Subject: Six-axis arc welding robot arm

We build small welding cells for shops that make steel frames, racks and gates. We need a floor-standing six-axis robot arm for MIG/MAG welding, about 1,000 a year.

It must carry 6 kg at the tool flange on top of the torch, with 1450 mm reach from the base axis to the wrist centre, and return to a point within ±0.1 mm. Cells have two stations a quarter turn apart, so a loaded 90° swing should take no more than 1 second. The base must turn at least ±150° and the torch ±200° about its own mounting axis.

We weld at 350 A, 60% duty, with a gas-cooled torch on an 18 mm cable. That cable must not catch on clamps and fixtures near the work. The robot also carries its wire feeder and a standard 300 mm, 15 kg wire spool.

Our pedestals have a 400 mm square top with four M16 anchors on a 270 mm square. The feet must stay on that top; the rear may overhang. Our hoist limits the robot to 200 kg with feeder and torch, without wire. The controller has a 220 V single-phase supply.

Expect 0 to 45 °C, spatter and grinding dust. If the power fails, the arm must stay where it is.

We aim at a manufacturing cost of USD 5,000 for the arm, without controller and power source. Please keep tooling in proportion to the volume. How and where the parts are made is up to you.

Regards,
Purchasing, welding cells

## Design

**What the arm has to hold**

The worst case is the arm stretched level with 6 kg at the flange. I estimate 20 kg for the lower arm, 22 for the elbow with feeder, 8 for the forearm and 4 for wrist and torch. About the shoulder that gives 9.81 × (20×0.29 + 22×0.575 + 8×1.075 + 4×1.36 + 6×1.39) ≈ 400 N m. This sum drives most of the layout.

**1. Where the weight sits**

- The links are 165 mm forward to J2, 575 mm to J3, 190 mm up to J4 and 685 mm to the wrist. Reach is 165 + 575 + √(190² + 685²) = 1,451 mm. With J2 at 160 mm it would be 4 mm short.
- The J3 drive sits at the elbow. A parallel link from the shoulder would take its 6.9 kg off the arm and save 39 N m, but adds a second link and its bearings. On these estimates J2 can just do without that.
- The spool stands on the turret. On the elbow its 15 kg would add 85 N m, more than J2 has left. The feeder does ride on the elbow, to keep the torch cable short.
- Base, turret and lower arm are ductile iron, for stiffness near the floor. Elbow, forearm and wrist are aluminium A356; in iron they would weigh about 2.6 times as much, at the far end of the lever.

**2. Six drives against their loads**

| Axis | Drive | Needs | Gives |
|---|---|---|---|
| J1 | 1 kW, 121:1 | 700 N m to accelerate | 1,200 peak |
| J2 | 1.5 kW, 121:1 | 400 N m held | 412 rated, 1,029 peak |
| J3 | 750 W, 121:1 | about 120 N m held | 225 rated |
| J4 | 400 W, 80:1 | about 10 N m held | 70 rated |
| J5 | 100 W, 100:1 | about 10 N m held | 22 rated |
| J6 | 100 W, 38:1 | 5.9 N m for 6 kg 100 mm off axis | 9.8 rated |

- J1 is 55 kg m² (estimated) × 2.53 rad/s ÷ 0.2 s ≈ 700 N m; the motor's own rotor comes on top.
- J1 to J3 use cycloidal reducers whose own bearings carry the links, so no separate main bearings are needed.
- Reducer screws must not slip. At J3, sixteen M5 at 6.5 kN hold 16 × 6.5 × 0.15 × 61.5 = 959 N m against a 612 peak. At the J5 output, six hold 67 against 43.
- Every motor has a spring-applied brake. J2's holds 13.7 × 121 = 1,658 N m.

**3. Getting 271 A through a turning base**

- All lines rise through a 50 mm bore on the J1 axis. A solid reducer would push them outside, where they would sweep round the base.
- 350 A at 60% duty is 271 A rms. Three 25 mm² cores carry it at 3.6 A/mm². One thick cable would strain its outer wires more in the same twist.
- The shortest straight part on the axis is about 0.193 m, so ±165° is up to about 855°/m. The leads are ordered for ±450° in 0.5 m, or 900°/m.

**4. A torch cable inside the arm**

- The cable runs through the elbow and the J4 drive, inside a fixed 42 mm bore guide tube, and on through the forearm. An outside cable would allow an ordinary J4 reducer, but J4's ±170° would wrap it round the forearm beside the clamps.
- J4 therefore needs a 48 mm bore in 136 mm outside diameter. That strain wave unit is made to order.
- The forearm ends in a fork, and the cable passes between its prongs into a hollow tool flange lined to 40 mm.

**5. Turning a hollow flange**

- A motor on the J6 axis would be 100 mm long, in a wrist with 107 mm from J5 to the flange, and would block the cable. Both wrist motors sit at the fork's root instead.
- J5 takes one belt in the far prong. J6 takes two belt stages in the near prong, then mitre gears and a 20:85 gear pair round the flange: 3 × 3 × 4.25 = 38:1.
- Shims and an eccentric sleeve set each mesh to 0.02 mm of play. At the flange that is 0.02/34 + 0.02/12.5/4.25 rad = 3.3 minutes, or 0.05 mm at a nozzle 56 mm off the axis.
- The J5 support bearing has 0.02 mm of press in aluminium. Some 30 K of warming removes it, so a collar also shuts the bearing in, with 0.5 mm to float.
- A 15 mm phenolic flange keeps welding current off the wrist.

**6. Keeping dust out and grease in**

- Metal covers sit on rubber gaskets and the moulded ones on foam. Cables enter the covered rooms through fitted grommets or panel connectors.
- At J1, J2, J3 and J6 the gear rooms have lip seals, with plugs to fill and drain them.

**Making 1,000 a year**

The cost aim decides for sand-casting patterns over dies, and for laser-cut covers, which need no tool.

- Six castings: mostly 1° draft and 3 to 4 mm blends, with 2.5 mm of stock on machined faces. The aluminium ones are heat treated to T6.
- Two curved forearm covers: moulded ABS, 2.5 mm walls, 2° draft. These are worth a mould.
- Flat covers: laser-cut, mostly 3 mm 5052 aluminium.
- Gears: 16MnCr5, turned, hobbed and case-hardened.
- Pulleys: turned aluminium with milled grooves. On the two long wrist belts one flange of each pulley is pressed on afterwards, so that the cutter can run out.
- Shafts, sleeves, spacers and trunnion: turned.
- Feeder bracket and spool holder: S235 sheet and box section, bent or welded as needed.
- Spool guard: clear PC, cut and bent hot; 6 mm of room round a 300 mm spool.
- Gaskets: die-cut.
- Bought: motors, reducers, bearings, belts, mitre gears, seals, connectors, feeder, gas valve and torch. J5 and J6 use the same type of motor and the same design of motor plate.

**Assembly and service**

1. Bolt the J1 reducer under the turret, and set both on the base. Fit sleeve and J1 motor.
2. Fit the J2 reducer, its motor and the lower arm.
3. Build up the elbow with its J3 drive, and bolt it to the arm.
4. Slide the forearm with the J4 unit and drive tube into the elbow. Fit bearing, pulleys, J4 motor, belt and guide tube.
5. Set the wrist between the prongs. Fit the J5 unit, flange, pinion and trunnion, and set the meshes.
6. Fit the wrist motors, plugged on the bench, and tension the belts in their slots.
7. Draw in the harness and clamp it with J1 at zero. Fill with grease and close the covers.
8. Add feeder, spool holder and torch. Set zero with pins at J2, J3 (its pin sits at 3.5°) and, with the near forearm cover off, J5, and with slots at the other axes.

**Check against the brief**

- Payload 6 kg: to be tested. With its centre at the flange J2 has only about 3% of its rated torque to spare, on estimated masses and with no cables in the sum. A load that reaches farther out must be lighter. Before release the model must give the masses, cables included; above 412 N m J2 needs a larger reducer.
- Reach 1450 mm: met, 165 + 575 + 711 = 1,451 mm.
- Repeatability ±0.1 mm: to be tested.
- 90° swing in 1 s: 90/145 + 0.2 = 0.82 s calculated; to be tested.
- Base ±150°: met by the drive, ±165°; for the harness see below.
- Torch ±200°: met by the drive, ±220°. The torch cable's life in that twist is to be tested.
- 350 A at 60%: conductors sized at 3.6 A/mm²; heating to be tested.
- Cable clear of fixtures: to be tested. It is enclosed through the elbow, and the prongs shield its sides, but it lies open above and below between them and may bow out when J5 bends far. If it does, the fork needs a guide there.
- Feeder and 15 kg spool: both have their place. The holder's strength under its 200 N load and a J1 swing isn't shown and must be calculated. Its spindle and the wire conduit come with the welding set.
- Pedestal: met, feet 345 mm square on the 270 mm anchor pattern.
- Mass 200 kg: not yet shown; 181 kg is an estimate, to be summed from the model too.
- 220 V single phase: to be tested. The motors suit the 310 V link that it gives, but together they are rated at 3.85 kW, or 17.5 A before losses, behind a 20 A breaker. The worst cycle's current, with losses and power factor, must be worked out; over 20 A the drivers need a power limit.
- 0 to 45 °C, spatter and dust: to be tested. The gear rooms at J1, J2, J3 and J6 are sealed and the covers have gaskets, but the lower arm's cable hollow is open; it needs covers if spatter reaches the cables. The drives' makers must confirm 45 °C.
- Holds when power fails: met at standstill, by brakes on all six axes; J6, the tightest, holds 0.35 × 38 = 13 N m against 5.9. How far the arm runs on from full speed is to be tested.
- USD 5,000: not costed; quotes are needed. Patterns, laser-cut covers and the shared wrist motor serve it; the special J4 reducer works against it.

Weak spots still open:

- The J1 harness runs close to its torsion rating and needs a life test; if it fails, a longer free length.
- J4 to J6 have software limits only; they need stops if an overrun can tear cables.
- The feeder passes the lower arm by 10 mm; the buyer must confirm that a fence keeps hands out.
- The tool flange has its own bolt pattern, so other tools need an adapter.
- Bending J5 also turns J6, which the controller must correct.

design.py (build123d, millimetres) builds the pieces and their assembly, and ends with product, the parts list, where each made piece names the folder of its shop programs. Its other words: bodies: what moves as one, the first standing still; joins: how the copies of a body hold; joints: a tree, each at 0 in the pose drawn; couples: gears, screws, belts and cables; cables: drawn only; order: each copy with the way it comes from, and how far; show: about six seconds of the product at work; stands: false if it is held, hung or bolted down; mounted: what a wall, door or bench holds; carries: the load of its use; yearly: how many are made in a year; spec: the ratings, loads, sizes and flows of such a product; drives: what moves each axis; tools: tool points with their payload; unit: two parts of one bought reducer or screw. Part 1 of 6:

FILE: design.py
"""Six-axis arc welding robot, 6 kg payload, 1450 mm reach. It faces -x, and its motors stand out toward -y."""
import math
from functools import cache
from typing import Callable, NamedTuple

from build123d import *


# ---------------------------------------------------------------- axes and pose
SHOULDER_X, SHOULDER_Z = -165, 450
ARM_LENGTH, ELBOW_OFFSET, FOREARM_LENGTH = 575, 190, 685
J2_POSE, J3_POSE, J5_POSE = 33, 3.5, -45
J2_RANGE, J3_RANGE, OVERRUN = (-150, 80), (-75, 125), 3  # the buffers are met so far past each end

GROUND = Location()  # base and turret
ARM = Pos(SHOULDER_X, 0, SHOULDER_Z) * Rot(0, J2_POSE, 0)  # on J2, z along the lower arm
ELBOW = ARM * Pos(0, 0, ARM_LENGTH) * Rot(0, J3_POSE, 0)  # on J3, -x along the forearm
FOREARM = ELBOW * Pos(0, 0, ELBOW_OFFSET)  # on J4, above J3
WRIST = FOREARM * Pos(-FOREARM_LENGTH, 0, 0) * Rot(0, J5_POSE, 0)  # on J5, -x along J6

# ---------------------------------------------------------------- shop sizes
DRAFT = 1  # degrees on the castings' walls
BLEND, SMALL_BLEND = 4, 3  # in the castings' inside corners
STOCK = 2.5  # on cast faces that are machined
LEAD = 0.5  # lead-in chamfers
EDGE_BREAK = 0.5  # on the castings' cut edges that a hand meets
PLAY = 0.04  # off the diameter of a spigot
PITCH = {3: 0.5, 4: 0.7, 5: 0.8, 6: 1, 8: 1.25, 10: 1.5, 12: 1.75}
TAP_DRILL = {3: 2.5, 4: 3.3, 5: 4.2, 6: 5, 8: 6.8, 10: 8.5, 12: 10.2}
CLEAR = {3: 3.4, 4: 4.5, 5: 5.5, 6: 6.6, 8: 9, 10: 11}
CAP_HEAD = {3: 5.5, 4: 7, 5: 8.5, 6: 10, 8: 13, 10: 16, 12: 18}  # ISO 4762
BUTTON_HEAD = {3: 5.7, 4: 7.6, 5: 9.5}  # ISO 7380
KEY = {3: 2.5, 4: 3, 5: 4, 6: 5, 8: 6, 10: 8, 12: 10}
PLATE = 3  # covers of sheet
GASKET_SHEET, GASKET = 1, 0.8  # the rubber under the metal covers, as cut and as squeezed
FOAM_SHEET, FOAM = 1.5, 1  # the closed-cell foam under the moulded covers, likewise
DRILL_POINT = math.tan(math.radians(20))  # of a 140 degree drill, over its radius
BEARING_FIT, SMALL_FIT = 0.02, 0.012  # interference of a bearing's pressed ring
SLIP = 0.02  # play of a ring that floats, and of a dowel in its second hole
ZERO_SLOT = (3, 2)  # width and depth of a zero mark; a key lies in the marks of both links at 0
HTD = {3: (0.76, 1.28, 1, 0.25, 9), 5: (1.14, 2.2, 1.6, 0.45, 6)}  # ISO 13050, by pitch: off the pitch diameter; the groove's depth, root radius, tip radius and flank angle


def facing(way, x=0, y=0, z=0):
    """A plane through a point that looks along an axis; on upright planes, v is up."""
    normal, across_it = {"+x": ((1, 0, 0), (0, 1, 0)), "-x": ((-1, 0, 0), (0, -1, 0)), "+y": ((0, 1, 0), (-1, 0, 0)),
                         "-y": ((0, -1, 0), (1, 0, 0)), "+z": ((0, 0, 1), (1, 0, 0)), "-z": ((0, 0, -1), (1, 0, 0))}[way]
    return Plane((x, y, z), across_it, normal)


def polar(r, angle):
    return r * math.cos(math.radians(angle)), r * math.sin(math.radians(angle))


def circle_of(count, pcd, start=0):
    return [polar(pcd / 2, start + 360 * k / count) for k in range(count)]


def grid(width, height, u=0, v=0):
    return [(u + a * width / 2, v + b * height / 2) for a, b in ((-1, -1), (1, -1), (1, 1), (-1, 1))]


def flipped(points):
    """Side-view points as a plane that looks along +y sees them."""
    return [(-p[0], *p[1:]) for p in points]


class Screws(NamedTuple):
    """A group of screws. Their threads begin in face, and their heads bear grip above it."""
    face: Plane
    points: list
    d: int
    length: float
    grip: float
    kind: str = "ISO4762"
    through: float = 0  # thickness of a wall that is tapped right through
    deeper: float = 0  # where some of the holes break through
    passage: float = 0  # behind a plug, the tap drill runs on so far

    @property
    def tap_depth(self):
        return self.through or math.ceil(self.length - self.grip + 2 * PITCH[self.d]) + self.deeper

    @property
    def drill_depth(self):
        return self.through or self.tap_depth + math.ceil(2 * PITCH[self.d])


class Bore(NamedTuple):
    """A round seat, depth below face, with a lead-in; the cut begins above the face where stock stands there."""
    face: Plane
    d: float
    depth: float
    lead: float = LEAD
    above: float = 0


class Border(NamedTuple):
    """The edges round a cut face that lie open to the hand, picked by their middles."""
    face: Plane
    where: Callable = lambda at: True

    def edges(self, part):
        faces = [face for face in part.faces().filter_by(self.face) if self.face.contains(face.center(), 1e-3) and face.normal_at().dot(self.face.z_dir) > 0]
        return [edge for face in faces for edge in face.outer_wire().edges() if self.where(edge @ 0.5)]


class Servo(NamedTuple):
    frame: float
    body: float
    length: float
    flange: float
    pcd: float
    screw: int
    spigot: tuple
    shaft: tuple
    key: tuple  # width, height over the shaft; none on a shaft with a flat
    cap: tuple  # round encoder cap, or none
    sockets: tuple  # from, to, width, height of each, on the +x side
    grams: int
    name: str


class Cycloid(NamedTuple):
    flange_d: float
    body_d: float
    carrier_d: float
    length: float
    flange_from: float
    flange_to: float
    input_d: float
    grams: int
    name: str


class Steps(NamedTuple):
    """A turned piece: diameters and lengths outside and inside, from z = 0 upward."""
    outer: list
    inner: list = []
    lead: float = LEAD

    @property
    def length(self):
        return sum(h for _, h in self.outer)


class Pulley(NamedTuple):
    """An HTD pulley."""
    pitch: int
    teeth: int

    @property
    def d(self):
        return round(self.teeth * self.pitch / math.pi - HTD[self.pitch][0], 2)

    def flank(self, off=0):
        """One side of the groove on +x, off from the metal: its root, both ends of its straight, and the end of its tip radius, just over the rim."""
        _, depth, root, tip, angle = HTD[self.pitch]
        along, inward, centre, reach = Vector(polar(1, angle)), Vector(polar(1, angle + 90)), Vector(self.d / 2 - depth + root, 0), self.d / 2 + 0.02 - tip
        start = centre + inward * (root + tip)
        corner = start + along * (math.sqrt(start.dot(along) ** 2 - start.length ** 2 + reach ** 2) - start.dot(along))
        return centre - Vector(root - off, 0), centre + inward * (root - off), corner - inward * (tip + off), corner * (1 + (tip + off) / reach)


class Plug(NamedTuple):
    """A heavy-duty panel connector: its place, the length between its screws, its cut-out, and its contacts by diameter."""
    at: tuple
    length: float
    cut: tuple
    contacts: dict

    @property
    def holes(self):
        return grid(self.length, 32)


class Gear(NamedTuple):
    module: float
    teeth: int
    backlash: float

    @property
    def d(self):
        return self.module * self.teeth

    @property
    def tip(self):
        return self.d + 2 * self.module


class Corner(NamedTuple):
    """A corner on a cable's way, with the radius of its bend where that is not the usual one."""
    body: str
    at: Vector
    r: float = 0


# ---------------------------------------------------------------- bought drives: frames and mountings of the usual series
SERVO_NAME = "AC servo motor {} with brake {} N m and absolute encoder"
J1_SERVO = Servo(130, 124, 114, 12, 145, 8, (110, 4), (22, 45), (8, 3), (72, 20), ((38, 88, 46, 14),), 6700, SERVO_NAME.format("130 frame 1 kW 4.77 N m", 13.7))
J2_SERVO = Servo(130, 124, 126, 12, 145, 8, (110, 4), (22, 45), (8, 3), (72, 23), ((50, 100, 46, 14),), 8200, SERVO_NAME.format("130 frame 1.5 kW 7.16 N m", 13.7))
J3_SERVO = Servo(80, 76, 128, 8, 90, 6, (70, 3), (19, 35), (6, 2.5), (), ((52, 76, 24, 13), (106, 126, 20, 12)), 3100, SERVO_NAME.format("80 frame 750 W 2.39 N m", 3.2))
J4_SERVO = Servo(60, 58, 118, 7, 70, 5, (50, 3), (14, 30), (), (), ((42, 68, 22, 12), (96, 116, 20, 12)), 1700, SERVO_NAME.format("60 frame 400 W 1.27 N m", 1.5))
WRIST_SERVO = Servo(40, 39, 100, 5, 46, 4, (30, 2.5), (8, 25), (), (), ((42, 60, 16, 6), (74, 90, 16, 6)), 650, SERVO_NAME.format("40 frame 100 W 0.32 N m", 0.35))
SIDE_HOLES = (5, 4, 48, (22, 38))  # in the large motors' flanks: diameter, depth, off the axis, behind the flange
ANGLE_PLUG, PLUG_OUTLET = (4, 8), (7, 3)  # on the wrist motors: depth in the socket and height over it; the outlet of its lead
J1_UNIT = Cycloid(222, 182, 150, 66, 18, 40, 90, 14600, "hollow cycloidal reducer RV-50C 32.54:1")
J2_UNIT = Cycloid(159, 132, 112, 62, 14, 34, 35, 6300, "cycloidal reducer RV-42N 121:1")
J3_UNIT = Cycloid(133, 113, 94, 62, 12, 32, 30, 3800, "cycloidal reducer RV-25N 121:1")
J4_UNIT, J5_UNIT = "hollow strain wave reducer size 32 50:1 with crossed roller bearing", "strain wave reducer size 17 80:1 with crossed roller bearing"  # J4: made to order with a wide bore, as for welding arms
J1_UNIT_RATIO, J2_RATIO, J3_RATIO, J4_UNIT_RATIO, J5_UNIT_RATIO = 32.54, 121, 121, 50, 80
O_CORD, O_GROOVE, INPUT_SEAL = 2, (2.7, 1.55), (6.2, 10, 1)  # the rings are squeezed 22 %
MOTOR_FLAT = {8: 3.5, 14: 6}  # from the axis, by the shaft's diameter
J4_BEARING, J5_BEARING, J6_BEARING = (55, 72, 9), (50, 65, 7), (60, 90, 13)
SMALL_BEARING, GEAR_BEARING, END_BEARING = (8, 16, 5), (8, 19, 6), (10, 19, 5)  # 688, 698 and 6800
CLIP_FOOT, CLIP_BAND = 2, (12, 1.5)  # of the cable clips

# ---------------------------------------------------------------- harness
MAIN_LEAD, ENCODER_LEAD, EARTH_LEAD = 11.5, 5, 3.5  # 4 x 1.5 with a brake pair of 0.5; three pairs; 2.5 mm2
WELD_CABLE, WELD_CORE, WELD_CORES = 22, 10.2, [f"welding core {k}" for k in (1, 2, 3)]  # three single cores of 25 mm2 in parallel, crimped into one lug at each end
TRUNK_STRANDS = {"power trunk": (-4.5, -4.5, 13), "signal trunk": (8, -4, 9), "feeder lead": (-4, 7.5, 7), "gas hose": (5, 6, 8), "arm earth": (-11, 4, EARTH_LEAD)}  # place in the bundle, diameter
LANES = {"J2 power": (-53.5, 0, MAIN_LEAD), "J2 encoder": (-43.5, 0, ENCODER_LEAD), "J1 power": (-33.5, 0, MAIN_LEAD), "J1 encoder": (-23.5, 0, ENCODER_LEAD),  # side by side in the base
         **{name: (y, 0, TRUNK_STRANDS[name][2]) for name, y in (("power trunk", -13), ("signal trunk", -0.5), ("arm earth", 8), ("feeder lead", 15), ("gas hose", 24))},
         **{name: (*at, WELD_CORE) for name, at in zip(WELD_CORES, ((34.5, -3.5), (44, 3.5), (53.5, -3.5)))}}
USUAL_BEND, FLEXED_BEND = 3.2, 3.5  # radii in diameters: the usual bend, and one between the grips of J1
LEAD_PAIR, PAIR_BUSH = [(-3.5, 0, MAIN_LEAD), (6.5, 0, ENCODER_LEAD)], (22, 12)  # the two leads of J1 or J2, in a split rubber bush
NIP = 0.6  # a rubber insert is so much larger than its clamp


def ring_seat(face, spigot_d):
    """The counterbore for an O ring round a spigot; the spigot's flange shuts it."""
    return Bore(face, spigot_d + 2 * O_GROOVE[0], O_GROOVE[1], 0)


def clip_line(d):
    """How far a clip's cable lies beside its screw, and over its seat."""
    return d / 2 + 8, d / 2 + CLIP_BAND[1]


def leaning(r, angle):
    """A point in side view, so many degrees back from upright."""
    return polar(r, 90 - angle)


# ---------------------------------------------------------------- base
DRUM_R, BASE_TOP, BASE_WALL, BASE_PARTING = 163, 163, 10, 15
FOOT_H, FOOT_W, FOOT_SIDE, FOOT_NOSE, GUSSET_T, GUSSET_TOP = 27, 108, 190, 240, 13, 100
ANCHORS = grid(270, 270)  # M16 floor anchors
ANCHOR_D, ANCHOR_SPOT = 18, (36, 3)  # the seat takes an ISO 7089 washer and a 24 socket
ANCHOR_LOWER, ANCHOR_UPPER = ([Bore(facing(way, x, y, z), ANCHOR_D, 1) for x, y in ANCHORS] for way, z in (("-z", 0), ("+z", FOOT_H - ANCHOR_SPOT[1])))  # the holes' mouths
ANCHOR_RIMS = [(Plane((x, y, FOOT_H)).rotated((0, 0, 0 if y > 0 else -arc)), arc) for x, y in ANCHORS for arc in [270 if x < 0 else 180]]  # chamfered as far as the cutter passes drum and box
FLOOR_DOWELS = [Bore(facing("-z", *at), 10, 12, 0) for at in circle_of(2, 376, 56)]  # they set the robot on its bed plate
J1_MARK, J1_MARK_H = [polar(r, 155) for r in (DRUM_R - 4, DRUM_R + 6)], 6  # a notch in the base's rim and in the turret's
BOX_HALF, BOX_END, BOX_LOW, BOX_HIGH, BOX_STEP, BOX_WALL = 115, 268, 146, 162, (200, 220), 8
BOX_MID = (BASE_PARTING + BOX_HIGH) / 2
WEB_UNDER, J1_SEAT = 46, 62
SLEEVE_D = 56
SLEEVE = Steps([(84, 5), (SLEEVE_D - PLAY, 140)], [(50, 145)], 1)
SLEEVE_GUARD = Steps([(62, 10)], [(SLEEVE_D - PLAY - 0.1, 5), (49, 5)], 1.2)  # keeps the harness off the sleeve's mouth
J1_ORIGIN = facing("-z", z=J1_SEAT + J1_UNIT.length)
J1_PILOT = Bore(facing("+z", z=J1_SEAT + 4), J1_UNIT.carrier_d, 4, above=1)
WEB_SEAT = Bore(facing("-z", z=WEB_UNDER), 158, 0, 0, 5)
SLEEVE_RING_SEAT = ring_seat(WEB_SEAT.face, SLEEVE_D)
SLEEVE_BORE = Bore(WEB_SEAT.face.offset(-O_GROOVE[1]), SLEEVE_D, J1_SEAT - WEB_UNDER + 1, 0.3)
HARNESS_WINDOW, EDGE_STRIP = (-62, 62, 24, 48, 8), 2  # from the connector box into the drum
CLAMP_BAR, CLAMP_BAR_SLOT, HARNESS_Z = (14, 146, 29), (-61, 61, 20), 36  # the harness's fixed end, parted on the cables' middle
BOX_FLOOR = BASE_PARTING + BOX_WALL
CLAMP_BAR_SCREWS = Screws(facing("-z", 174, 0, HARNESS_Z), [(0, -67), (0, 67)], 5, 30, HARNESS_Z - BASE_PARTING)  # they draw the cap down on the insert
J1_CARRIER_SCREWS = Screws(facing("-z", z=J1_SEAT), circle_of(9, 122, 20), 10, 35, J1_SEAT - WEB_UNDER)
SLEEVE_SCREWS = Screws(facing("-z", z=WEB_UNDER), circle_of(4, 72, 45), 5, 12, 5)
J1_DRAIN_ANGLE, J1_DRAIN_Z, J1_DRAIN_R, J1_DRAIN_BOSS = 80, 54, 34, 22  # old grease leaves under the reducer, through the web to the drum's far side
J1_DRAIN = Screws(Plane((*polar(DRUM_R + 1, J1_DRAIN_ANGLE), J1_DRAIN_Z), (0, 0, 1), (*polar(1, J1_DRAIN_ANGLE), 0)), [(0, 0)], 12, 12, 0, "ISO4026", passage=DRUM_R + 1 - J1_DRAIN_R)
J1_SUMP = Bore(facing("+z", *polar(J1_DRAIN_R, J1_DRAIN_ANGLE), J1_SEAT), 8, J1_SEAT - J1_DRAIN_Z, 0)
EYE_BOLTS = Screws(facing("+z", z=FOOT_H), [(-158, 158), (158, -158)], 10, 17, 0)
STOP_R, BUFFER = 186, (24, 64, 14)  # J1's stop screw meets the buffer 2 degrees past each end of the range
BUFFER_SCREWS = Screws(facing("+z", STOP_R, 0, BOX_LOW + 1), [(0, -16), (0, 16)], 8, 20, 5, through=19)
PANEL = facing("+x", BOX_END, 0, BOX_MID)  # the rear face
PANEL_SIZE, PANEL_OPENING, PANEL_T = (222, 141), (198, 117), 4
PANEL_SCREWS = Screws(PANEL, grid(180, 130) + [(-105, 0), (105, 0)], 4, 12, PANEL_T + GASKET, "ISO7380")
PANEL_BACK, PANEL_X = PANEL.offset(GASKET), BOX_END + GASKET
POWER_PLUG = Plug((-45, -28), 103, (82, 35), {  # size 16B, four modules: 40 A for J1 and J2, 16 A for J3 to J6, 10 A for brakes; earth on the frame
    4: [(u, v) for u in (-25, -10) for v in (-10, 0, 10)], 1.6: [(u, v) for u in (-18, -3) for v in (-9, -3, 3, 9)],
    2.5: [(u, v) for u in (4, 11, 19, 26) for v in (-10.5, -3.5, 3.5, 10.5)]})
SIGNAL_PLUG = Plug((-48, 28), 83, (60, 35), {1.6: [(6.7 * u, 4.6 * (v - 2.5)) for u in range(-3, 4) for v in range(6)]})  # size 10B, 42 poles
PLUGS = (POWER_PLUG, SIGNAL_PLUG)
PLUG_SCREWS = Screws(PANEL_BACK.offset(PANEL_T), [(plug.at[0] + u, plug.at[1] + v) for plug in PLUGS for u, v in plug.holes], 4, 8, 4, through=PANEL_T)
WELD_SOCKET_AT, GAS_INLET_AT, EARTH_AT = (77, -37), (81, -5), (56, -2)
WELD_SOCKET, GAS_INLET, PANEL_NUT = (22, 30, 10), (14, 20, 6), 5  # thread, head, bore
WELD_KEY, WELD_BOOT = (4, 13.5), (36, 16)  # the notch that keeps the socket from turning: width, reach; the boot over its nut and lug
EARTH_WASHER, EARTH_LUG, EARTH_NUT = (6.4, 11, 0.7), (6.4, 12, 0.8), (10, 5.2)
LUG_BARREL = (9.5, 12)  # off the screw, and off the plate
EARTH_SCREW = Screws(PANEL_BACK.offset(-EARTH_LUG[2]), [EARTH_AT], 6, 12, EARTH_LUG[2] + PANEL_T + EARTH_WASHER[2], through=EARTH_NUT[1])
BOND_GRIP, BOND_SPOT = EARTH_WASHER[2] + EARTH_LUG[2], 26  # a lug and its serrated washer on a bare spot face
BASE_EARTH = Screws(facing("+x", DRUM_R - 1, 0, 95), [(0, 0)], 6, 10, BOND_GRIP, through=BASE_WALL)
BASE_EARTH_SEAT = Bore(BASE_EARTH.face, BOND_SPOT, 0, 0, 3)
BOARD_AT, BOARD_SIZE, BOARD_HOLES, BOARD_T, STANDOFF = (52, 32), (80, 46), grid(72, 38), 1.6, (4.2, 8)
BOARD = facing("-x", PANEL_X + PANEL_T - STANDOFF[1], BOARD_AT[0], BOX_MID + BOARD_AT[1])
BOARD_CORNER, BOARD_INLET, BOARD_OUTLET = 2, (22, -14.5), (0, 13.5)
BOARD_SCREWS = Screws(BOARD, BOARD_HOLES, 3, 8, BOARD_T)
BATTERY_AT, BATTERY_SIZE = (29, -24), (31, 56, 17)
BATTERY = facing("-x", PANEL_X, BATTERY_AT[0], BOX_MID + BATTERY_AT[1])
BATTERY_SCREWS = Screws(BATTERY, [(-20, 0), (20, 0)], 3, 6, 2.5, through=PANEL_T)
BATTERY_HOLES, STANDOFF_HOLES = ([(at[0] - u, at[1] + v) for u, v in points] for at, points in ((BATTERY_AT, BATTERY_SCREWS.points), (BOARD_AT, BOARD_HOLES)))

# ---------------------------------------------------------------- turret
TURRET_UNDER, RIM_TOP, SHOULDER_R, SHOULDER_TOP, TURRET_WALL = 165, 183, 140, 255, 8
NEAR_SIDE, UPRIGHT_FAR, HUB_NEAR, HUB_FAR, HUB_R, WELL_R = -72, 36, -22, 45, 93, 85
CASE_END, CASE_UNDER, CASE_TOP, CASE_FAR, WING_FAR = 241, 172, 315, 125, 200
UPRIGHT = [(-146, 172, 6), (-20, 172, 6), (-6, 310, 8), (-42, 353, 10), (-17.5, 405, -46), (SHOULDER_X, SHOULDER_Z, HUB_R - 1), (-636, 115, -484)]
WELL = [(SHOULDER_X, SHOULDER_Z, WELL_R), (-176, 335, 12), (-74, 336, 14)]
WING = [(-125, 180, 12), (140, 180, 12), (140, 268, 14), (96, 311, 14), (-62, 311, 14), (-125, 272, 12)]
WING_OPENING = [(-106, 199), (121, 199), (121, 260), (88, 292), (-57, 292), (-106, 262)]
HARNESS_D, CLAMP_RISE, CLAMP_EAR, CLAMP_SLIT, CLAMP_W = 35, 27.5, (24, 9), 1, 15  # the slit clamps of the trunk: bore, height of its middle, place and thickness of the ear
TRUNK_Y = WING_FAR + GASKET - CLAMP_RISE
PORT = Plane((-94, TRUNK_Y, 288), (0, 1, 0), (-0.526, 0, 0.85))
PAD_FACE, PAD_SIZE, PAD_Z = -174, (142, 82), 217
PAD_OUTLINE = (-PAD_SIZE[0] / 2 - 3, PAD_SIZE[0] / 2 + 3, PAD_Z - PAD_SIZE[1] / 2 - 3, PAD_Z + PAD_SIZE[1] / 2 + 3, 9)
RIM_BLENDS = [(183.1, 54, 76), (176.1, 249, 42)]  # under the wing and the pad: height, first angle, arc
PAD_HOLES = Screws(facing("-y", 0, PAD_FACE, 223), grid(80, 52), 6, 12, 2)
STOP_SCREW = Screws(facing("-z", -STOP_R, 0, TURRET_UNDER + 1), [(0, 0)], 12, 16, 0)
STOP_LUG_END = -DRUM_R - 3
J1_PINION, J1_WHEEL, J1_FACE = Gear(2, 22, 0.08), Gear(2, 82, 0.08), 14
PINION_BLANK = Steps([(J1_PINION.tip, J1_FACE + 2), (38, 26)], [(J1_SERVO.shaft[0], J1_FACE + 28)])
J1_KEYWAY = J1_SERVO.shaft[0] / 2 + J1_SERVO.key[1] + 0.3
WHEEL_BLANK = Steps([(J1_WHEEL.tip, J1_FACE)], [(64, J1_FACE)])
J1_MOTOR_ANGLE, J1_MOTOR_Z, J1_PAD = 15, 180, 67
J1_MOTOR = facing("+z", *polar((J1_PINION.d + J1_WHEEL.d) / 2, J1_MOTOR_ANGLE), J1_MOTOR_Z)
J1_FLANGE_Z = J1_ORIGIN.origin.Z - J1_UNIT.flange_from
J1_WHEEL_Z, J1_BOSS_R, GEAR_ROOM_TOP = J1_ORIGIN.origin.Z + 3, 116, 150
J1_CASE_PILOT = Bore(facing("-z", z=J1_FLANGE_Z), J1_UNIT.body_d, 19)
J1_SEAL_BORE = Bore(facing("-z", z=GEAR_ROOM_TOP), 72, 8, above=STOCK + 1)
J1_RING_SEAT = ring_seat(J1_MOTOR, J1_SERVO.spigot[0])
J1_MOTOR_PILOT = Bore(J1_MOTOR.offset(-O_GROOVE[1]), J1_SERVO.spigot[0], 4.5 - O_GROOVE[1], 0.3)
J1_PINION_BORE = Bore(J1_MOTOR.offset(-4.5), 54, 46.5, 0)
J1_CASE_SCREWS = Screws(J1_CASE_PILOT.face, circle_of(8, 204, 22.5 - J1_MOTOR_ANGLE), 10, 40, 22)
J1_WHEEL_SCREWS = Screws(facing("+z", z=J1_WHEEL_Z).rotated((0, 0, J1_MOTOR_ANGLE)), circle_of(6, 78), 5, 16, 8)
J1_MOTOR_SCREWS = Screws(J1_MOTOR, circle_of(4, J1_SERVO.pcd, 45), 8, 20, J1_SERVO.flange, deeper=3)
TURRET_FLOOR = J1_MOTOR_Z - 1
J1_GREASE = Screws(facing("+z", z=TURRET_FLOOR), [(24, -48), (24, 70)], 10, 10, 0, "ISO4026", TURRET_FLOOR - GEAR_ROOM_TOP)  # fill and vent
TOP_COVER = [(2, NEAR_SIDE, 3), (CASE_END, NEAR_SIDE, 12), (CASE_END, CASE_FAR, 40), (2, CASE_FAR, 3)]
TOP_OPENING = [(14, -59, 10), (228, -59, 10), (228, 112, 30), (14, 112, 10)]
TOP_SCREWS = Screws(facing("+z", z=CASE_TOP), [(20, -65), (120, -65), (220, -65), (234.5, 20), (190, 118), (20, 118)], 4, 10, PLATE + GASKET, "ISO7380")
WING_SCREWS = Screws(facing("+y", y=WING_FAR), flipped([(-113, 192), (10, 190), (128, 192), (128, 264), (90, 301), (-40, 301)]), 4, 10, PLATE + GASKET, "ISO7380")
TOP_COVER_AT, WING_COVER_AT = TOP_SCREWS.face.offset(GASKET), WING_SCREWS.face.offset(GASKET)
WELD_OUTLET, WELD_OUTLET_D = (96, 224), 34  # in the side cover: the welding cable goes its own way from here
WELD_LAY = 70  # of its first core in the grommet
WELD_OUTLET_HOLES = [(*at, WELD_CORE) for at in circle_of(len(WELD_CORES), 14, WELD_LAY)]
TRUNK_CLAMP_AT = (-28, 240)  # on the side cover; the harness twists between here and the base's clamp bar
J1_LEAD_CLIP, J1_CLIP_SCREW = PAIR_BUSH[0], Screws(Plane((176, -31, TURRET_FLOOR), (0, 1, 0), (0, 0, 1)), [(0, 0)], 5, 8, CLIP_FOOT, through=TURRET_FLOOR - CASE_UNDER)
J2_MOTOR = facing("-y", SHOULDER_X, 19, SHOULDER_Z)
J2_ORIGIN = facing("+y", SHOULDER_X, HUB_FAR - J2_UNIT.flange_from, SHOULDER_Z)
J2_MOTOR_SEAT = Bore(J2_MOTOR, 166, 0, 0, STOCK + 1)
J2_MOTOR_PILOT = Bore(J2_MOTOR, J2_SERVO.spigot[0], 4.5)
J2_CASE_PILOT = Bore(J2_ORIGIN.offset(J2_UNIT.flange_from), J2_UNIT.body_d, J2_UNIT.flange_from + 1)
HUB_SEAT = Bore(J2_CASE_PILOT.face, 2 * HUB_R + 42, 0, 0, 10)
J2_SEAL_BORE = Bore(J2_ORIGIN.offset(-1), 47, 8)
J2_MOTOR_SCREWS = Screws(J2_MOTOR, circle_of(4, J2_SERVO.pcd, 45), 8, 25, J2_SERVO.flange)
J2_CASE_SCREWS = Screws(J2_CASE_PILOT.face, circle_of(16, 145, 11.25), 6, 30, 20)
J2_DRAIN = Screws(facing("+x", SHOULDER_X + HUB_R, J2_ORIGIN.origin.Y - 2, SHOULDER_Z), [(0, 0)], 8, 8, -0.5, "ISO4026", passage=48)  # from the reducer's input side
LEAD_HOLE, LEAD_BUSH_AT = Plane((-67, 2, 363), (0, 1, 0), (1, 0, -1)), 17  # for the J2 leads, and the bush that grips them
ZERO_PIN, ZERO_LUG_R = 6, 11  # a pin through the lugs of both links sets J2 and J3
J2_LUG, J2_ZERO_R = (-173, -131, 530, 556), 98
TURRET_ZERO_HOLE = Bore(facing("+y", SHOULDER_X, HUB_FAR, SHOULDER_Z + J2_ZERO_R), ZERO_PIN, 14, 0, 1)
J2_BUFFER_R, J2_STRIKER_R, J2_FRONT_STRIKER = 108, 108, -15  # two lugs of the lower arm meet one buffer behind the upright
J2_MEETS = math.degrees(math.asin((BUFFER[1] / 2 + ZERO_LUG_R) / J2_STRIKER_R))
J2_BUFFER_ANGLE = J2_FRONT_STRIKER + J2_RANGE[0] - OVERRUN - J2_MEETS + 360
J2_REAR_STRIKER = J2_BUFFER_ANGLE - J2_MEETS - J2_RANGE[1] - OVERRUN
J2_BUFFER = Plane(Pos(SHOULDER_X, HUB_FAR - 1, SHOULDER_Z) * Rot(0, J2_BUFFER_ANGLE, 0) * Plane((0, 0, J2_BUFFER_R), (0, 0, 1), (0, 1, 0)).location)
J2_BUFFER_SCREWS, J2_BUFFER_SEAT = BUFFER_SCREWS._replace(face=J2_BUFFER, through=0), (-13, 19, -46, 46)
PAD_ROOM, PAD_WALL = (-61, 61, 192, 246, 4), 18  # the wall takes the pad's blind threads, and the floor feeds it

# ---------------------------------------------------------------- spool holder; spool, spindle and wire conduit come with the welding set
POST_FRONT, POST_SECTION, POST_LEAN, POST_LENGTH = -150, (40, 25, 2), 8, 250
POST = Pos(38, POST_FRONT, 274) * Rot(0, POST_LEAN, 0)
POST_HOLES, POST_PLATE = [(-4, 14), (6, 48)], (31, 62, 6)  # the plate spreads the screws' load inside the tube
POST_BACK, POST_SEAT = POST_FRONT + POST_SECTION[1], (14, 76, 266, 350)
POST_SCREWS = Screws(Plane(POST * facing("-y", y=POST_SECTION[1]).location), POST_HOLES, 6, 16, POST_SECTION[2] + POST_PLATE[2])
SPOOL = facing("-y", 99, POST_FRONT, 485)
HEAD_T, GUIDE_T, HUB_PLATE_T, PILLAR_H, GUARD_T, GUARD_WASHER = 6, 4, 4, 18, 2, (6.4, 18, 1.6)
HEAD_SIZE, HEAD_EDGE, HEAD_FLANGE, HEAD_TOE, HEAD_BEND, SPINDLE_D = (103, 104), 47, (28, 60), (8, 6), 6, 12
GUIDE_ANGLE, GUIDE_W, GUIDE_REACH, GUIDE_TAB, GUIDE_BEND, GUIDE_EYE = 19, 80, 202, 145, 4, (112, 46)
EYE_HOLES = [(u, v + GUIDE_EYE[0]) for u, v in circle_of(2, 58, 45)]  # for the conduit's flange
GUSSET = (36, 60, 4)
HUB_PLATE_D, SPOOL_PCD, GUARD_R, GUARD_W, GUARD_FROM, GUARD_TO = 100, 74, 158, 111, 42, 300
PILLAR_STUD = HEAD_T + GUIDE_T + HUB_PLATE_T
GUIDE_HOLES = circle_of(12, SPOOL_PCD, 80 - GUIDE_ANGLE)  # the arm can be set in steps of 30 degrees
GUARD_SCREWS = Screws(SPOOL.offset(PILLAR_STUD + PILLAR_H), circle_of(3, SPOOL_PCD, 80), 6, 12, GUARD_T + GUARD_WASHER[2])

# ---------------------------------------------------------------- lower arm
ARM_INNER, ARM_OUTER, ARM_PARTING, ARM_WALL, ARM_EDGE, TOP_HUB_R = 60, 125, 88, 5.5, 15, 74
ARM_ROWS = [(0, -90, 90), (95, -73, 86), (190, -53, 86), (290, -44, 87), (385, -45, 83), (480, -55, 74), (ARM_LENGTH, -71, 71)]  # z, front, rear
LOW_HUB_FACE, TOP_HUB_FACE, TOP_HUB_BORE = 53, 61, 67
LOW_POCKET = [(0, 0, 84), (8, 104, 42)]
TOP_POCKET = [(0, ARM_LENGTH, TOP_HUB_BORE), (10, 482, 40)]
ARM_OPEN = (95, 496)  # between these, the pockets are open to the hollow: the core rests there, and the harness passes
J2_CARRIER_Y, J3_CARRIER_Y = J2_ORIGIN.origin.Y + J2_UNIT.length, 81
J2_PILOT = Bore(facing("-y", y=J2_CARRIER_Y - 4), J2_UNIT.carrier_d, 4, above=1)
J3_PILOT = Bore(facing("-y", 0, J3_CARRIER_Y - 4, ARM_LENGTH), J3_UNIT.carrier_d, 4, above=1)
J2_GROUPS, J3_GROUPS = (90, 210, 330), (0, 180)
J2_ARM_SCREWS = Screws(facing("+y", y=J2_CARRIER_Y), [polar(r, a + b) for a in J2_GROUPS for r, b in ((44, -20), (44, 0), (44, 20), (30, -15), (30, 15))], 8, 25, 13)
J3_ARM_SCREWS = Screws(facing("+y", 0, J3_CARRIER_Y, ARM_LENGTH), [polar(32, a + b) for a in J3_GROUPS for b in (-34, 0, 34)], 10, 25, 12)
J2_HEAD_SEAT, J3_HEAD_SEAT = (Bore(group.face.offset(group.grip), d, 0, 0, 5) for group, d in ((J2_ARM_SCREWS, 116), (J3_ARM_SCREWS, 92)))
J2_GREASE = Screws(J2_ARM_SCREWS.face.offset(10), [polar(40, 270), polar(40, 30)], 8, 8, 0, "ISO4026", 10)
J3_GREASE = Screws(J3_ARM_SCREWS.face.offset(9), [polar(32, 270), polar(32, 90)], 8, 8, 0, "ISO4026", 9)
HARNESS_LINE, CLAMP_Z = (16, ARM_OUTER - ARM_WALL - CLAMP_RISE), (170, 425)  # inside the arm
CLAMP_X, CLAMP_GRIP = HARNESS_LINE[0] + CLAMP_EAR[0], CLAMP_RISE + CLAMP_SLIT / 2  # one screw holds a clamp and draws its slit shut
HARNESS_SCREWS = Screws(facing("+y", y=ARM_OUTER - ARM_WALL - CLAMP_GRIP), flipped([(CLAMP_X, z) for z in CLAMP_Z]), 5, 40, ARM_WALL + CLAMP_GRIP, "ISO7380", CLAMP_EAR[1])
TRUNK_CLAMP_SCREW = Screws(facing("+y", TRUNK_CLAMP_AT[0], WING_FAR + GASKET - CLAMP_GRIP, TRUNK_CLAMP_AT[1] - CLAMP_EAR[0]), [(0, 0)], 5, 40, PLATE + CLAMP_GRIP, "ISO7380", CLAMP_EAR[1])
WELD_CLIP_SCREWS = Screws(facing("+y", y=ARM_OUTER), flipped([(CLAMP_X, 235), (CLAMP_X, 365)]), 5, 8, CLIP_FOOT, through=ARM_WALL + 1)
ARM_EARTH = Screws(facing("+y", -40, J2_GREASE.face.origin.Y - 2, 51), [(0, 0)], 6, 10, BOND_GRIP, through=12)
ARM_EARTH_SEAT = Bore(ARM_EARTH.face.offset(2), BOND_SPOT, 2, above=1)
ZERO_R, STRIKER_Y = 87, 47  # J3's pin goes in with the forearm raised by J3_POSE, and the controller takes that as its value there
STRIKER_BACK = ARM_PARTING + 4  # the outer face of the strikers' brackets
ARM_J2_HOLE = Bore(facing("-y", 0, STRIKER_Y, J2_ZERO_R), ZERO_PIN, 10, 0, 1)
J3_BUFFER, J3_BUFFER_R = (30, 14), 94  # on the elbow; the arm's zero lug meets it at one end, and a second lug at the other
J3_MEETS = math.degrees(math.acos((ZERO_R ** 2 + J3_BUFFER_R ** 2 - (J3_BUFFER[0] / 2 + ZERO_LUG_R) ** 2) / (2 * ZERO_R * J3_BUFFER_R)))
J3_BUFFER_ANGLE = -180 - J3_RANGE[0] + OVERRUN + J3_MEETS
J3_STRIKER = J3_BUFFER_ANGLE + J3_MEETS + J3_RANGE[1] + OVERRUN
ARM_ZERO_HOLE = Bore(facing("-y", 0, 46, ARM_LENGTH - ZERO_R), ZERO_PIN, 10, 0, 1)

# ---------------------------------------------------------------- elbow
WEB_HALF, ELBOW_WALL, ELBOW_HUB_R, ELBOW_BOSS, BARREL_R, BARREL_REAR_R, BLEND_R = 40, 7, 70, (27, 55), 76, 69, 40
ELBOW_PAD, BARREL_FRONT, BELT_FLOOR, BELT_CASE = 64, -259, -42, (-52, -13)
ELBOW_WEB = [(-200, 180, 10), (-122, 85, 88), (0, 0, ELBOW_HUB_R), (59, 57, 10), (-30, 75, -8), (-48, 180, 10)]
J3_POCKET = [(0, 0, 61), (46, 40, 14), (-46, 40, 14)]
J3_MOTOR = facing("-y", y=5)
J3_ORIGIN = facing("+y", y=J3_CARRIER_Y - J3_UNIT.length)
J3_MOTOR_SEAT = Bore(J3_MOTOR, 106, 0, 0, STOCK + 1)
J3_MOTOR_PILOT = Bore(J3_MOTOR, J3_SERVO.spigot[0], 3.5)
J3_RECESS = Bore(facing("+y", y=ELBOW_BOSS[1]), 136, ELBOW_BOSS[1] - J3_ORIGIN.origin.Y - J3_UNIT.flange_from, 0, 1)
J3_CASE_PILOT = Bore(J3_ORIGIN.offset(J3_UNIT.flange_from), J3_UNIT.body_d, J3_UNIT.flange_from + 1)
J3_SEAL_BORE = Bore(J3_ORIGIN.offset(-1), 42, 11)
J3_MOTOR_SCREWS = Screws(J3_MOTOR, circle_of(4, J3_SERVO.pcd, 45), 6, 16, J3_SERVO.flange, through=13)
J3_CASE_SCREWS = Screws(J3_CASE_PILOT.face, circle_of(16, 123, 11.25), 5, 30, 20)
J3_DRAIN = Screws(facing("+x", ELBOW_HUB_R, J3_ORIGIN.origin.Y - 2.5), [(0, 0)], 8, 8, -0.5, "ISO4026", passage=32)  # from the reducer's input side
RING, RING_D, RING_OPENING, RING_GROMMET = facing("-y", -104, -WEB_HALF, 66), 84, 58, 28
RING_SCREWS = Screws(RING, circle_of(4, 72), 4, 10, PLATE + GASKET, "ISO7380", deeper=4)
RING_SEAT = Bore(RING, RING_D + 6, 0, 0, 10)
ELBOW_ZERO = polar(ZERO_R, -90 + J3_POSE)
ELBOW_ZERO_HOLE = Bore(facing("+y", ELBOW_ZERO[0], 42, ELBOW_ZERO[1]), ZERO_PIN, 17, 0, 1)
J3_BUFFER_AT = leaning(J3_BUFFER_R, J3_BUFFER_ANGLE)
J3_BUFFER_SCREW = Screws(facing("+y", J3_BUFFER_AT[0], WEB_HALF + 2, J3_BUFFER_AT[1]), [(0, 0)], 10, 20, 4, through=16)
J3_BUFFER_SEAT = Bore(J3_BUFFER_SCREW.face, J3_BUFFER[0] + 6, 0, 0, STOCK + 2)
RING_COVER, RING_TIES, TIE_HOLE = RING.offset(GASKET), [polar(24, a) for a in (236, 270, 304)], 4.5  # spare holes for cable ties, shut by rubber plugs
RING_LEADS = {"J3 power": (4.5, -4.5, 7), "J3 encoder": (-4.5, -4.5, ENCODER_LEAD), "J4 power": (4.5, 4.5, 6), "J4 encoder": (-4.5, 4.5, ENCODER_LEAD)}
SIDE_BOX, SIDE_SIZE, SIDE_GROMMET = facing("+y", -143, 100, 138), (96, 130), 34
SIDE_COVER, SIDE_OPENING = SIDE_BOX.offset(GASKET), (-33, 33, -50, 50, 10)
SIDE_SCREWS = Screws(SIDE_BOX, grid(78, 112), 4, 12, PLATE + GASKET, "ISO7380")
SIDE_INLET, JUNCTION_AT, JUNCTION_SIZE, SIDE_TIES = (0, -24), (0, 28), (56, 28, 56), [(-25, -35), (-11, -46), (11, -46), (25, -35)]
SIDE_LEADS = {"power trunk": (6, -4, TRUNK_STRANDS["power trunk"][2]), "signal trunk": (-6.5, -3, TRUNK_STRANDS["signal trunk"][2]), "wrist power": (4, 8, 7), "wrist signal": (-5, 7.5, 6)}
JUNCTION_SCREWS = Screws(SIDE_COVER, [(-22, JUNCTION_AT[1]), (22, JUNCTION_AT[1])], 4, 10, PLATE, "ISO7380")
COVER_EARTH = EARTH_SCREW._replace(face=SIDE_COVER.offset(-EARTH_LUG[2]), points=[(24, 0)], grip=BOND_GRIP + PLATE)
J4_AXIS_Z, J4_MOTOR_Y, J4_MOTOR_EDGE = ELBOW_OFFSET, -104, -72
BELT_CASE_OUTLINE = [(0, 0, 68), (-78, 68, -30), (-134, 29, 8), (-134, -29, 8), (-78, -68, -30)]
BELT_ROOM = [(0, 0, 57), (-78, 68, -36), (-124, 23, 8), (-124, -23, 8), (-78, -68, -36)]
J4_RING_X, J4_SEAT, J4_WALL = (-262, -238), -220, -201
J4_MOUTH = Bore(facing("-x", BARREL_FRONT, 0, J4_AXIS_Z), 138, 28)
J4_PILOT = Bore(J4_MOUTH.face.offset(-J4_MOUTH.depth), 108, 11)
J4_BEARING_BORE = Bore(facing("+x", BELT_FLOOR, 0, J4_AXIS_Z), J4_BEARING[1] + SLIP, 16, above=1)  # the outer ring floats
SHROUD_BORE, SHROUD_HUB = Bore(J4_BEARING_BORE.face.offset(-J4_BEARING_BORE.depth), 68, 15, 0), -72

J4_MOTOR = facing("-x", BELT_CASE[0], J4_MOTOR_Y, J4_AXIS_Z)
J4_SHIFT, NUT_BAR, NUT_BAR_RELIEF = 2, (11, 5), 50.5  # the motor shifts each way to tension its belt; its screws go into two bars
J4_MOTOR_WINDOW = Bore(facing("+x", BELT_FLOOR, J4_MOTOR_Y, J4_AXIS_Z), J4_SERVO.spigot[0] + 2 * J4_SHIFT, 11, 0, 1)
J4_MOTOR_SCREWS = Screws(J4_MOTOR.offset(BELT_CASE[0] - BELT_FLOOR), circle_of(4, J4_SERVO.pcd, 45), 5, 22, J4_SERVO.flange + BELT_FLOOR - BELT_CASE[0], through=NUT_BAR[1])
NUT_BAR_HOLES = J4_MOTOR_SCREWS.points[:2]
J4_FIXED_SCREWS = Screws(facing("+x", J4_SEAT, 0, J4_AXIS_Z), circle_of(8, 92, 22.5), 5, 30, J4_WALL - J4_SEAT)
J4_ACCESS = 14
J4_COVER, J4_COVER_T = facing("+x", BELT_CASE[1], 0, J4_AXIS_Z), 5
J4_COVER_SCREWS = Screws(J4_COVER, [polar(62.5, a) for a in (0, 90, 270)] + [(-137, -16), (-137, 16)], 4, 12, J4_COVER_T + GASKET, "ISO7380")
J4_COVER_AT = J4_COVER.offset(GASKET)
COLLAR_SCREWS = Screws(J4_COVER_AT.offset(J4_COVER_T), circle_of(3, 59, 60), 3, 8, 3, through=J4_COVER_T)
TIE_POINT = Screws(facing("-y", 6, -WEB_HALF, ELBOW_PAD - 5), [(0, 0)], 4, 6, 1)  # a spare hole under the bracket, for a hose clip
TOP_PLUG = Screws(facing("+z", -94, 0, 278), [(0, 0)], 8, 10, 0)
ZERO_LUG = (14, 14, 80)  # J4's mark: length, width, face
ACCESS_PLUG = Screws(facing("+y", -36.5, 67, J4_AXIS_Z), [(0, 0)], 8, 8, 0, "ISO4026", 12)  # behind it, the key reaches the tube pulley's set screw
BRACKET, BRACKET_W, BRACKET_H, BRACKET_X = facing("+z", 0, -5, ELBOW_PAD), 58, (15, 24), (-5, 66, 258)  # the flanges are low beside the gas valve
BRACKET_SCREWS = Screws(BRACKET, grid(46, 28, 27, 0), 6, 12, PLATE, deeper=2)
BRACKET_DOWEL, BRACKET_DOWELS = (4, 8), [(14, 0), (59, 0)]  # they keep the feeder in line
DOWEL_SLOT = (2, BRACKET_DOWEL[0] + 0.2)  # centres and width: the second dowel holds the bracket sideways only
PAD_DOWEL_HOLES = [Bore(BRACKET.shift_origin(BRACKET.from_local_coords((*at, 0))), BRACKET_DOWEL[0], BRACKET_DOWEL[1] - PLATE + 0.2, 0) for at in BRACKET_DOWELS]
SLOT_Z, SLOT_X = 15.5, (100, 132, 164, 196, 228)
FEEDER_X, FEEDER_Y, FEEDER_Z = (80, 275), (-53, ARM_INNER - 10), (90, 258)  # narrower on the far side, to pass the lower arm by 10 in all of J3's range
FEEDER_SCREWS = [Screws(facing(way, 0, BRACKET.origin.Y + s * (BRACKET_W / 2 - PLATE), ELBOW_PAD + SLOT_Z), [(-s * SLOT_X[0], 0), (-s * SLOT_X[3], 0)], 5, 16, PLATE)
                 for way, s in (("-y", -1), ("+y", 1))]
PAD_START, PAD_FAR = -8, 28
VALVE = facing("+z", 25, BRACKET.origin.Y, ELBOW_PAD + PLATE)
VALVE_SCREWS = Screws(VALVE, [(-19, 0), (19, 0)], 3, 6, 3, through=PLATE)
VALVE_HOLES = [(VALVE.origin.X + u, v) for u, v in VALVE_SCREWS.points]
VALVE_RELIEF = (5, 2)  # in the pad, under the tips of the valve's screws

# ---------------------------------------------------------------- J4 drive
J4_DRIVER, J4_DRIVEN = Pulley(5, 30), Pulley(5, 48)
J4_INPUT_END, J4_BELT_X = -210, (-31, -19.5)
DRIVE_TUBE = Steps([(74, 5), (58, 150), (J4_BEARING[0] + SMALL_FIT, 36)], [(52, 3), (48, 188)])
J4_TUBE_SCREWS = Screws(facing("+x", J4_INPUT_END), circle_of(4, 66), 3, 10, 5)
TUBE_FLAT = (26.5, 169, 177)  # under the pulley's set screw: off the axis, from, to
J4_BIG_PULLEY = Steps([(60, 3), (68, 10), (80, 1.5), (J4_DRIVEN.d, 12.5)], [(55.09, 27)])
J4_SMALL_PULLEY = Steps([(28, 8.5), (J4_DRIVER.d, 13.5), (49.5, 1.5)], [(14.02, 23.5)])
GUIDE_TUBE, GUIDE_GRIP, GUIDE_FIT = (46, 2, 269.5), 6.5, 0.08  # pressed into its collar up to the lip; the wear bush's shoulder shuts it in at the front
SHROUD = Steps([(SHROUD_BORE.d - 1, 127.5), (SHROUD_BORE.d + 0.05, 14.5), (71.5, 1.5)], [(64, 143.5)], 0.3)  # stands still round the drive tube, and keeps the elbow's leads off it
GUIDE_COLLAR = Steps([(52, 5), (66, 3)], [(GUIDE_TUBE[0] - GUIDE_FIT, GUIDE_GRIP), (GUIDE_TUBE[0] - 2 * GUIDE_TUBE[1], 1.5)])
J4_RING_SCREWS = Screws(facing("+x", J4_RING_X[0]), circle_of(8, 126, 22.5), 5, 40, J4_RING_X[1] - J4_RING_X[0], deeper=1)

# ---------------------------------------------------------------- forearm
FORK_REAR, FORK_FLANGE, FORK_GAP, FORK_SIDE, PRONG_FLOOR, PRONG_WALL, TIP_R = -260, -279, 62, 88, 66, 6, 52
J5_X = -FOREARM_LENGTH
PRONG = [(J5_X, 0, TIP_R), (-440, -319, -330), (-325, 56, 61), (-294, 27, 32), (-302, 77, 40), (-380, -633, 750)]
FORK_CUT = [(-760, -90, 8), (-286, -90, 8), (-286, -68, 8), (-362, 34, 8), (-440, 34, 160), (-520, 72, 120), (-562, 130, 8), (-760, 130, 8)]
MOTOR_ROOM = [(-284, 41, 4), (-284, 66, 4), (-270, 73, 4), (-270, 110, 31), (-400, 110, 300), (-528, 95, 4), (-506, 75, 40), (-438, 41, 100)]
TUNNEL_R, TUNNEL_OUT, TUNNEL_ROOF = 48, 57, 34
J4_RING_PILOT = Bore(facing("+x", FORK_REAR), 136, FORK_REAR - J4_RING_X[0])
GUIDE_BORE, BUSH_SEAT = Bore(facing("+x", J4_RING_X[0]), 47, 23, 0), Bore(facing("+x", J4_RING_X[0]), 52, 18)
FOREARM_BUSH = Steps([(51.8, 17.8)], [(46.4, 14), (41, 3.8)], 0.8)  # carries the guide tube's front end and keeps the leads off its edge
FLANGE_RECESS, LEAD_WINDOW = (32, 53, -272), (-312, -286, -24, 24, 10)
COVER_H, COVER_WALL, COVER_FLOOR, COVER_DRAFT, COVER_FOOT = 12, 2.5, 3, 2, 6.8  # a foot under each screw sets the gasket's squeeze
COVER_EDGE = 4  # outside; the inside corners have one wall less
COVER_POINTS = [(-693, -45), (-453, 19), (-302, 3.5), (-278, 100), (-483, 101), (-693, 45)]
COVER_SLOT = (3.5, 0.5)  # width, and play each way along the cover for its shrinkage
COVER_NOTCHES = (262, 280, 270, 45, 98, 98)  # the way in which each screw's recess opens
NEAR_COVER_SCREWS = Screws(facing("-y", y=-FORK_SIDE), COVER_POINTS, 3, 12, COVER_FLOOR + FOAM)
FAR_COVER_SCREWS = Screws(facing("+y", y=FORK_SIDE), flipped(COVER_POINTS), 3, 12, COVER_FLOOR + FOAM)
MOTOR_Z, MOTOR_SEAT, MOTOR_PLATE_T, HUMP_INNER = 76, 67, 5, 58
# The motors stand back to back, with their sockets toward free room. Their leads are plugged in on the bench, and the plugs pass the windows with them.
J5_MOTOR, J6_MOTOR = (Plane((x, s * MOTOR_SEAT, MOTOR_Z), (s, 0, 0), (0, s, 0)) for x, s in ((-330, 1), (-380, -1)))
IDLER, MOTOR_WINDOW = facing("-y", -461, -MOTOR_SEAT, MOTOR_Z), (-24, 38, -23, 23, 4)
MOTOR_PLATE = [(-39, -25, 4), (27, -25, 10), (53, -9, 4), (53, 9, 4), (27, 25, 10), (-39, 25, 4)]
MOTOR_SLOTS, MOTOR_HOLES = [(-31, -17), (-31, 17), (44, 0)], circle_of(2, WRIST_SERVO.pcd, 45)
J5_PLATE_SCREWS, J6_PLATE_SCREWS = (Screws(seat, MOTOR_SLOTS, 4, 12, MOTOR_PLATE_T, through=MOTOR_SEAT - HUMP_INNER) for seat in (J5_MOTOR, J6_MOTOR))
J5_MOTOR_SCREWS = Screws(facing("-y", *J5_MOTOR.origin), circle_of(2, WRIST_SERVO.pcd, 135), 4, 10, WRIST_SERVO.flange, through=MOTOR_PLATE_T)
J6_MOTOR_SCREWS = Screws(facing("+y", *J6_MOTOR.origin), circle_of(2, WRIST_SERVO.pcd, 135), 4, 10, WRIST_SERVO.flange, through=MOTOR_PLATE_T)
IDLER_SCREWS = Screws(IDLER, circle_of(3, 33, 60), 4, 12, 4, through=MOTOR_SEAT - HUMP_INNER)
IDLER_SHIFT, IDLER_WAY = 2, math.degrees(math.atan2(MOTOR_Z, IDLER.origin.X - J5_X))  # the seat slides each way along the second belt, to tension it
IDLER_PAD, IDLER_WINDOW = Bore(IDLER, 49, 0, 0, 5), Bore(IDLER, 25, 14, 0)
FORK_JUNCTION, FORK_WINDOW = facing("-y", -304, -PRONG_FLOOR, 72), (36, 32)  # under the near cover; it draws out on its leads, and is plugged outside
FORK_JUNCTION_SCREWS = Screws(FORK_JUNCTION, [(0, -23), (0, 23)], 4, 10, PLATE, "ISO7380", PRONG_FLOOR - HUMP_INNER)
FORK_EARTH = Screws(facing("-y", -318, 2 - PRONG_FLOOR, 26), [(0, 0)], 6, 10, BOND_GRIP)
FORK_EARTH_SEAT = Bore(FORK_EARTH.face, BOND_SPOT, 0, 0, 3)
FORK_LEADS = {"wrist power": (-291.5, 15, SIDE_LEADS["wrist power"][2]), "wrist signal": (-304, 4, SIDE_LEADS["wrist signal"][2])}  # through the grommet that shuts the motor room
TIP_RELIEF, TIP_INNER, TIP_FLOOR, J5_BOSS, J5_FLANGE_Y = 55, 74, 83, 47, 70
J5_BORE = Bore(facing("+y", J5_X, J5_FLANGE_Y), 66, J5_FLANGE_Y - J5_BOSS + 1)
J5_SEAT = Bore(J5_BORE.face, 82, 0, 0, FORK_SIDE - J5_FLANGE_Y + 1)
J5_BEARING_BORE = Bore(facing("-y", J5_X, -TIP_FLOOR), J5_BEARING[1] - BEARING_FIT, J5_BEARING[2], above=1)
J5_CASE_SCREWS = Screws(J5_BORE.face, circle_of(8, 73, 22.5), 3, 14, 6)
J5_ZERO_R, WRIST_PIN = 38.5, 4  # a pin through the near prong into the wrist's ear sets J5
FORK_ZERO_HOLE = Bore(facing("-y", J5_X - J5_ZERO_R, -TIP_FLOOR), WRIST_PIN, TIP_FLOOR - TIP_INNER + 1, 0, 1)

# ---------------------------------------------------------------- wrist drives
J5_DRIVER, J5_DRIVEN, J6_DRIVER, J6_DRIVEN = Pulley(3, 24), Pulley(3, 30), Pulley(3, 16), Pulley(3, 48)
J6_IDLER, J6_WRIST = Pulley(5, 14), Pulley(5, 42)  # the second belt pulls 106 N at the peak
J5_BELT_Y, J6_FIRST_Y, J6_SECOND_Y = (80.5, 89.5), (77.5, 83.5), (85.5, 94.5)
WRIST_SHAFT, SHAFT_FLAT, SMALL_SEAT, GEAR_SEAT = 8, 3, SMALL_BEARING[1] - SMALL_FIT, GEAR_BEARING[1] - SMALL_FIT
# The two long belts run between flanges on both their pulleys: one is turned on, the other pressed on a step once the grooves are cut.
RIM_T, SMALL_STEP, BIG_STEP = 1, 16, 59
RIM_FIT = {SMALL_STEP: 0.05, BIG_STEP: 0.08}
SMALL_RIM, J5_RIM, J6_RIM = (Steps([(d, RIM_T)], [(step - RIM_FIT[step], RIM_T)], 0.1) for d, step in ((25.5, SMALL_STEP), (32, SMALL_STEP), (70, BIG_STEP)))
J5_SMALL_PULLEY = Steps([(SMALL_STEP - 1, 5.5), (SMALL_STEP, 1.5), (J5_DRIVER.d, 10), (SMALL_RIM.outer[0][0], 1.5)], [(8.02, 18.5)], 0.3)
J5_BIG_PULLEY = Steps([(J5_RIM.outer[0][0], 1.5), (J5_DRIVEN.d, 10), (SMALL_STEP, 1.5)], [(8.02, 13)], 0.3)
J6_SMALL_PULLEY = Steps([(J6_DRIVER.d, 7), (18, 8)], [(8.02, 15)], 0.3)
J5_COLLAR, J5_FLOAT = (53, 1), 0.5  # the trunnion's collar shuts the J5 bearing in against the prong's shoulder, with room to float
COLLAR_RISE = J5_FLOAT + J5_COLLAR[1]
J6_BIG_PULLEY = Steps([(BIG_STEP, RIM_T), (J6_WRIST.d, 10), (J6_RIM.outer[0][0], RIM_T)], [(J5_COLLAR[0] + 2, COLLAR_RISE), (29, 2.5), (12, 8)], 0.3)  # 2.5 under the cover
PULLEY_RECESS = J6_BIG_PULLEY.length - J6_BIG_PULLEY.inner[-1][1]
IDLER_ACCESS = 7.5
IDLER_SHAFT = Steps([(8, 19), (10, 5), (48, 1), (J6_DRIVEN.d, 7), (J6_IDLER.d, 11), (SMALL_STEP, RIM_T)], [], 0.3)
CROSS_SEAL = (10, 19, 7)  # in the trunnion, on the short spacer: it keeps the grease off the belt
SHORT_SPACER, LONG_SPACER = Steps([(CROSS_SEAL[0], 9.5)], [(8.1, 9.5)], 0.2), Steps([(10.4, 28.5)], [(8.1, 28.5)], 0.2)
IDLER_FLOAT = 0.2  # a shoulder between the outer rings holds the intermediate shaft both ways; it is so much shorter than the spacer
IDLER_SEAT = Steps([(21, 15.5), (44, 4)], [(SMALL_SEAT, SMALL_BEARING[2]), (13, SHORT_SPACER.length - IDLER_FLOAT), (SMALL_SEAT, SMALL_BEARING[2] + IDLER_FLOAT)])
TRUNNION = Steps([(32 - PLAY, 7), (J5_BEARING[0] - SLIP, 11 + J5_FLOAT), J5_COLLAR], [(GEAR_SEAT, 16), (15, 2), (30, COLLAR_RISE)])  # it slides in the J5 bearing
# The cross shaft has a bearing on each side of its mitre gear: one in the trunnion, one in a plug in the ear's inner wall.
CROSS_SHAFT = Steps([(8, 57), (10.4, 2.5), (28, 4.5), (12 - PLAY, 3)], [], 0.3)
JOURNAL_SLEEVE = Steps([(END_BEARING[0] - SLIP, 28)], [(8.02, 28)], 0.3)
# The plug is a closed cup. It slips into the ear and is screwed down on its flange, so that only the bearing's own fit closes its C3 clearance, by 0.006.
BEARING_PLUG, PLUG_Y = Steps([(32 - SLIP, END_BEARING[2]), (48, 5.5)]), -28
PLUG_SEAT, PLUG_ROOM = Bore(facing("-z"), GEAR_SEAT, END_BEARING[2], 0.3), Bore(facing("-z"), 15, 8.5, 0)
PULLEY_SCREWS = Screws(facing("+z", z=CROSS_SHAFT.length - CROSS_SHAFT.outer[-1][1]), circle_of(4, 21, 45), 3, 8, 3.5, through=CROSS_SHAFT.outer[-2][1])
# Each mitre gear is set by a shim, and the pinion by its eccentric sleeve, to 0.02 of play a mesh: 3.3 minutes at the flange.
# The teeth are lapped in pairs after hardening
MITRE, MITRE_BACK, MITRE_FRONT, MITRE_SHIM = Gear(1.25, 20, 0.01), 23, 9.5, (8.1, 11, 0.5)
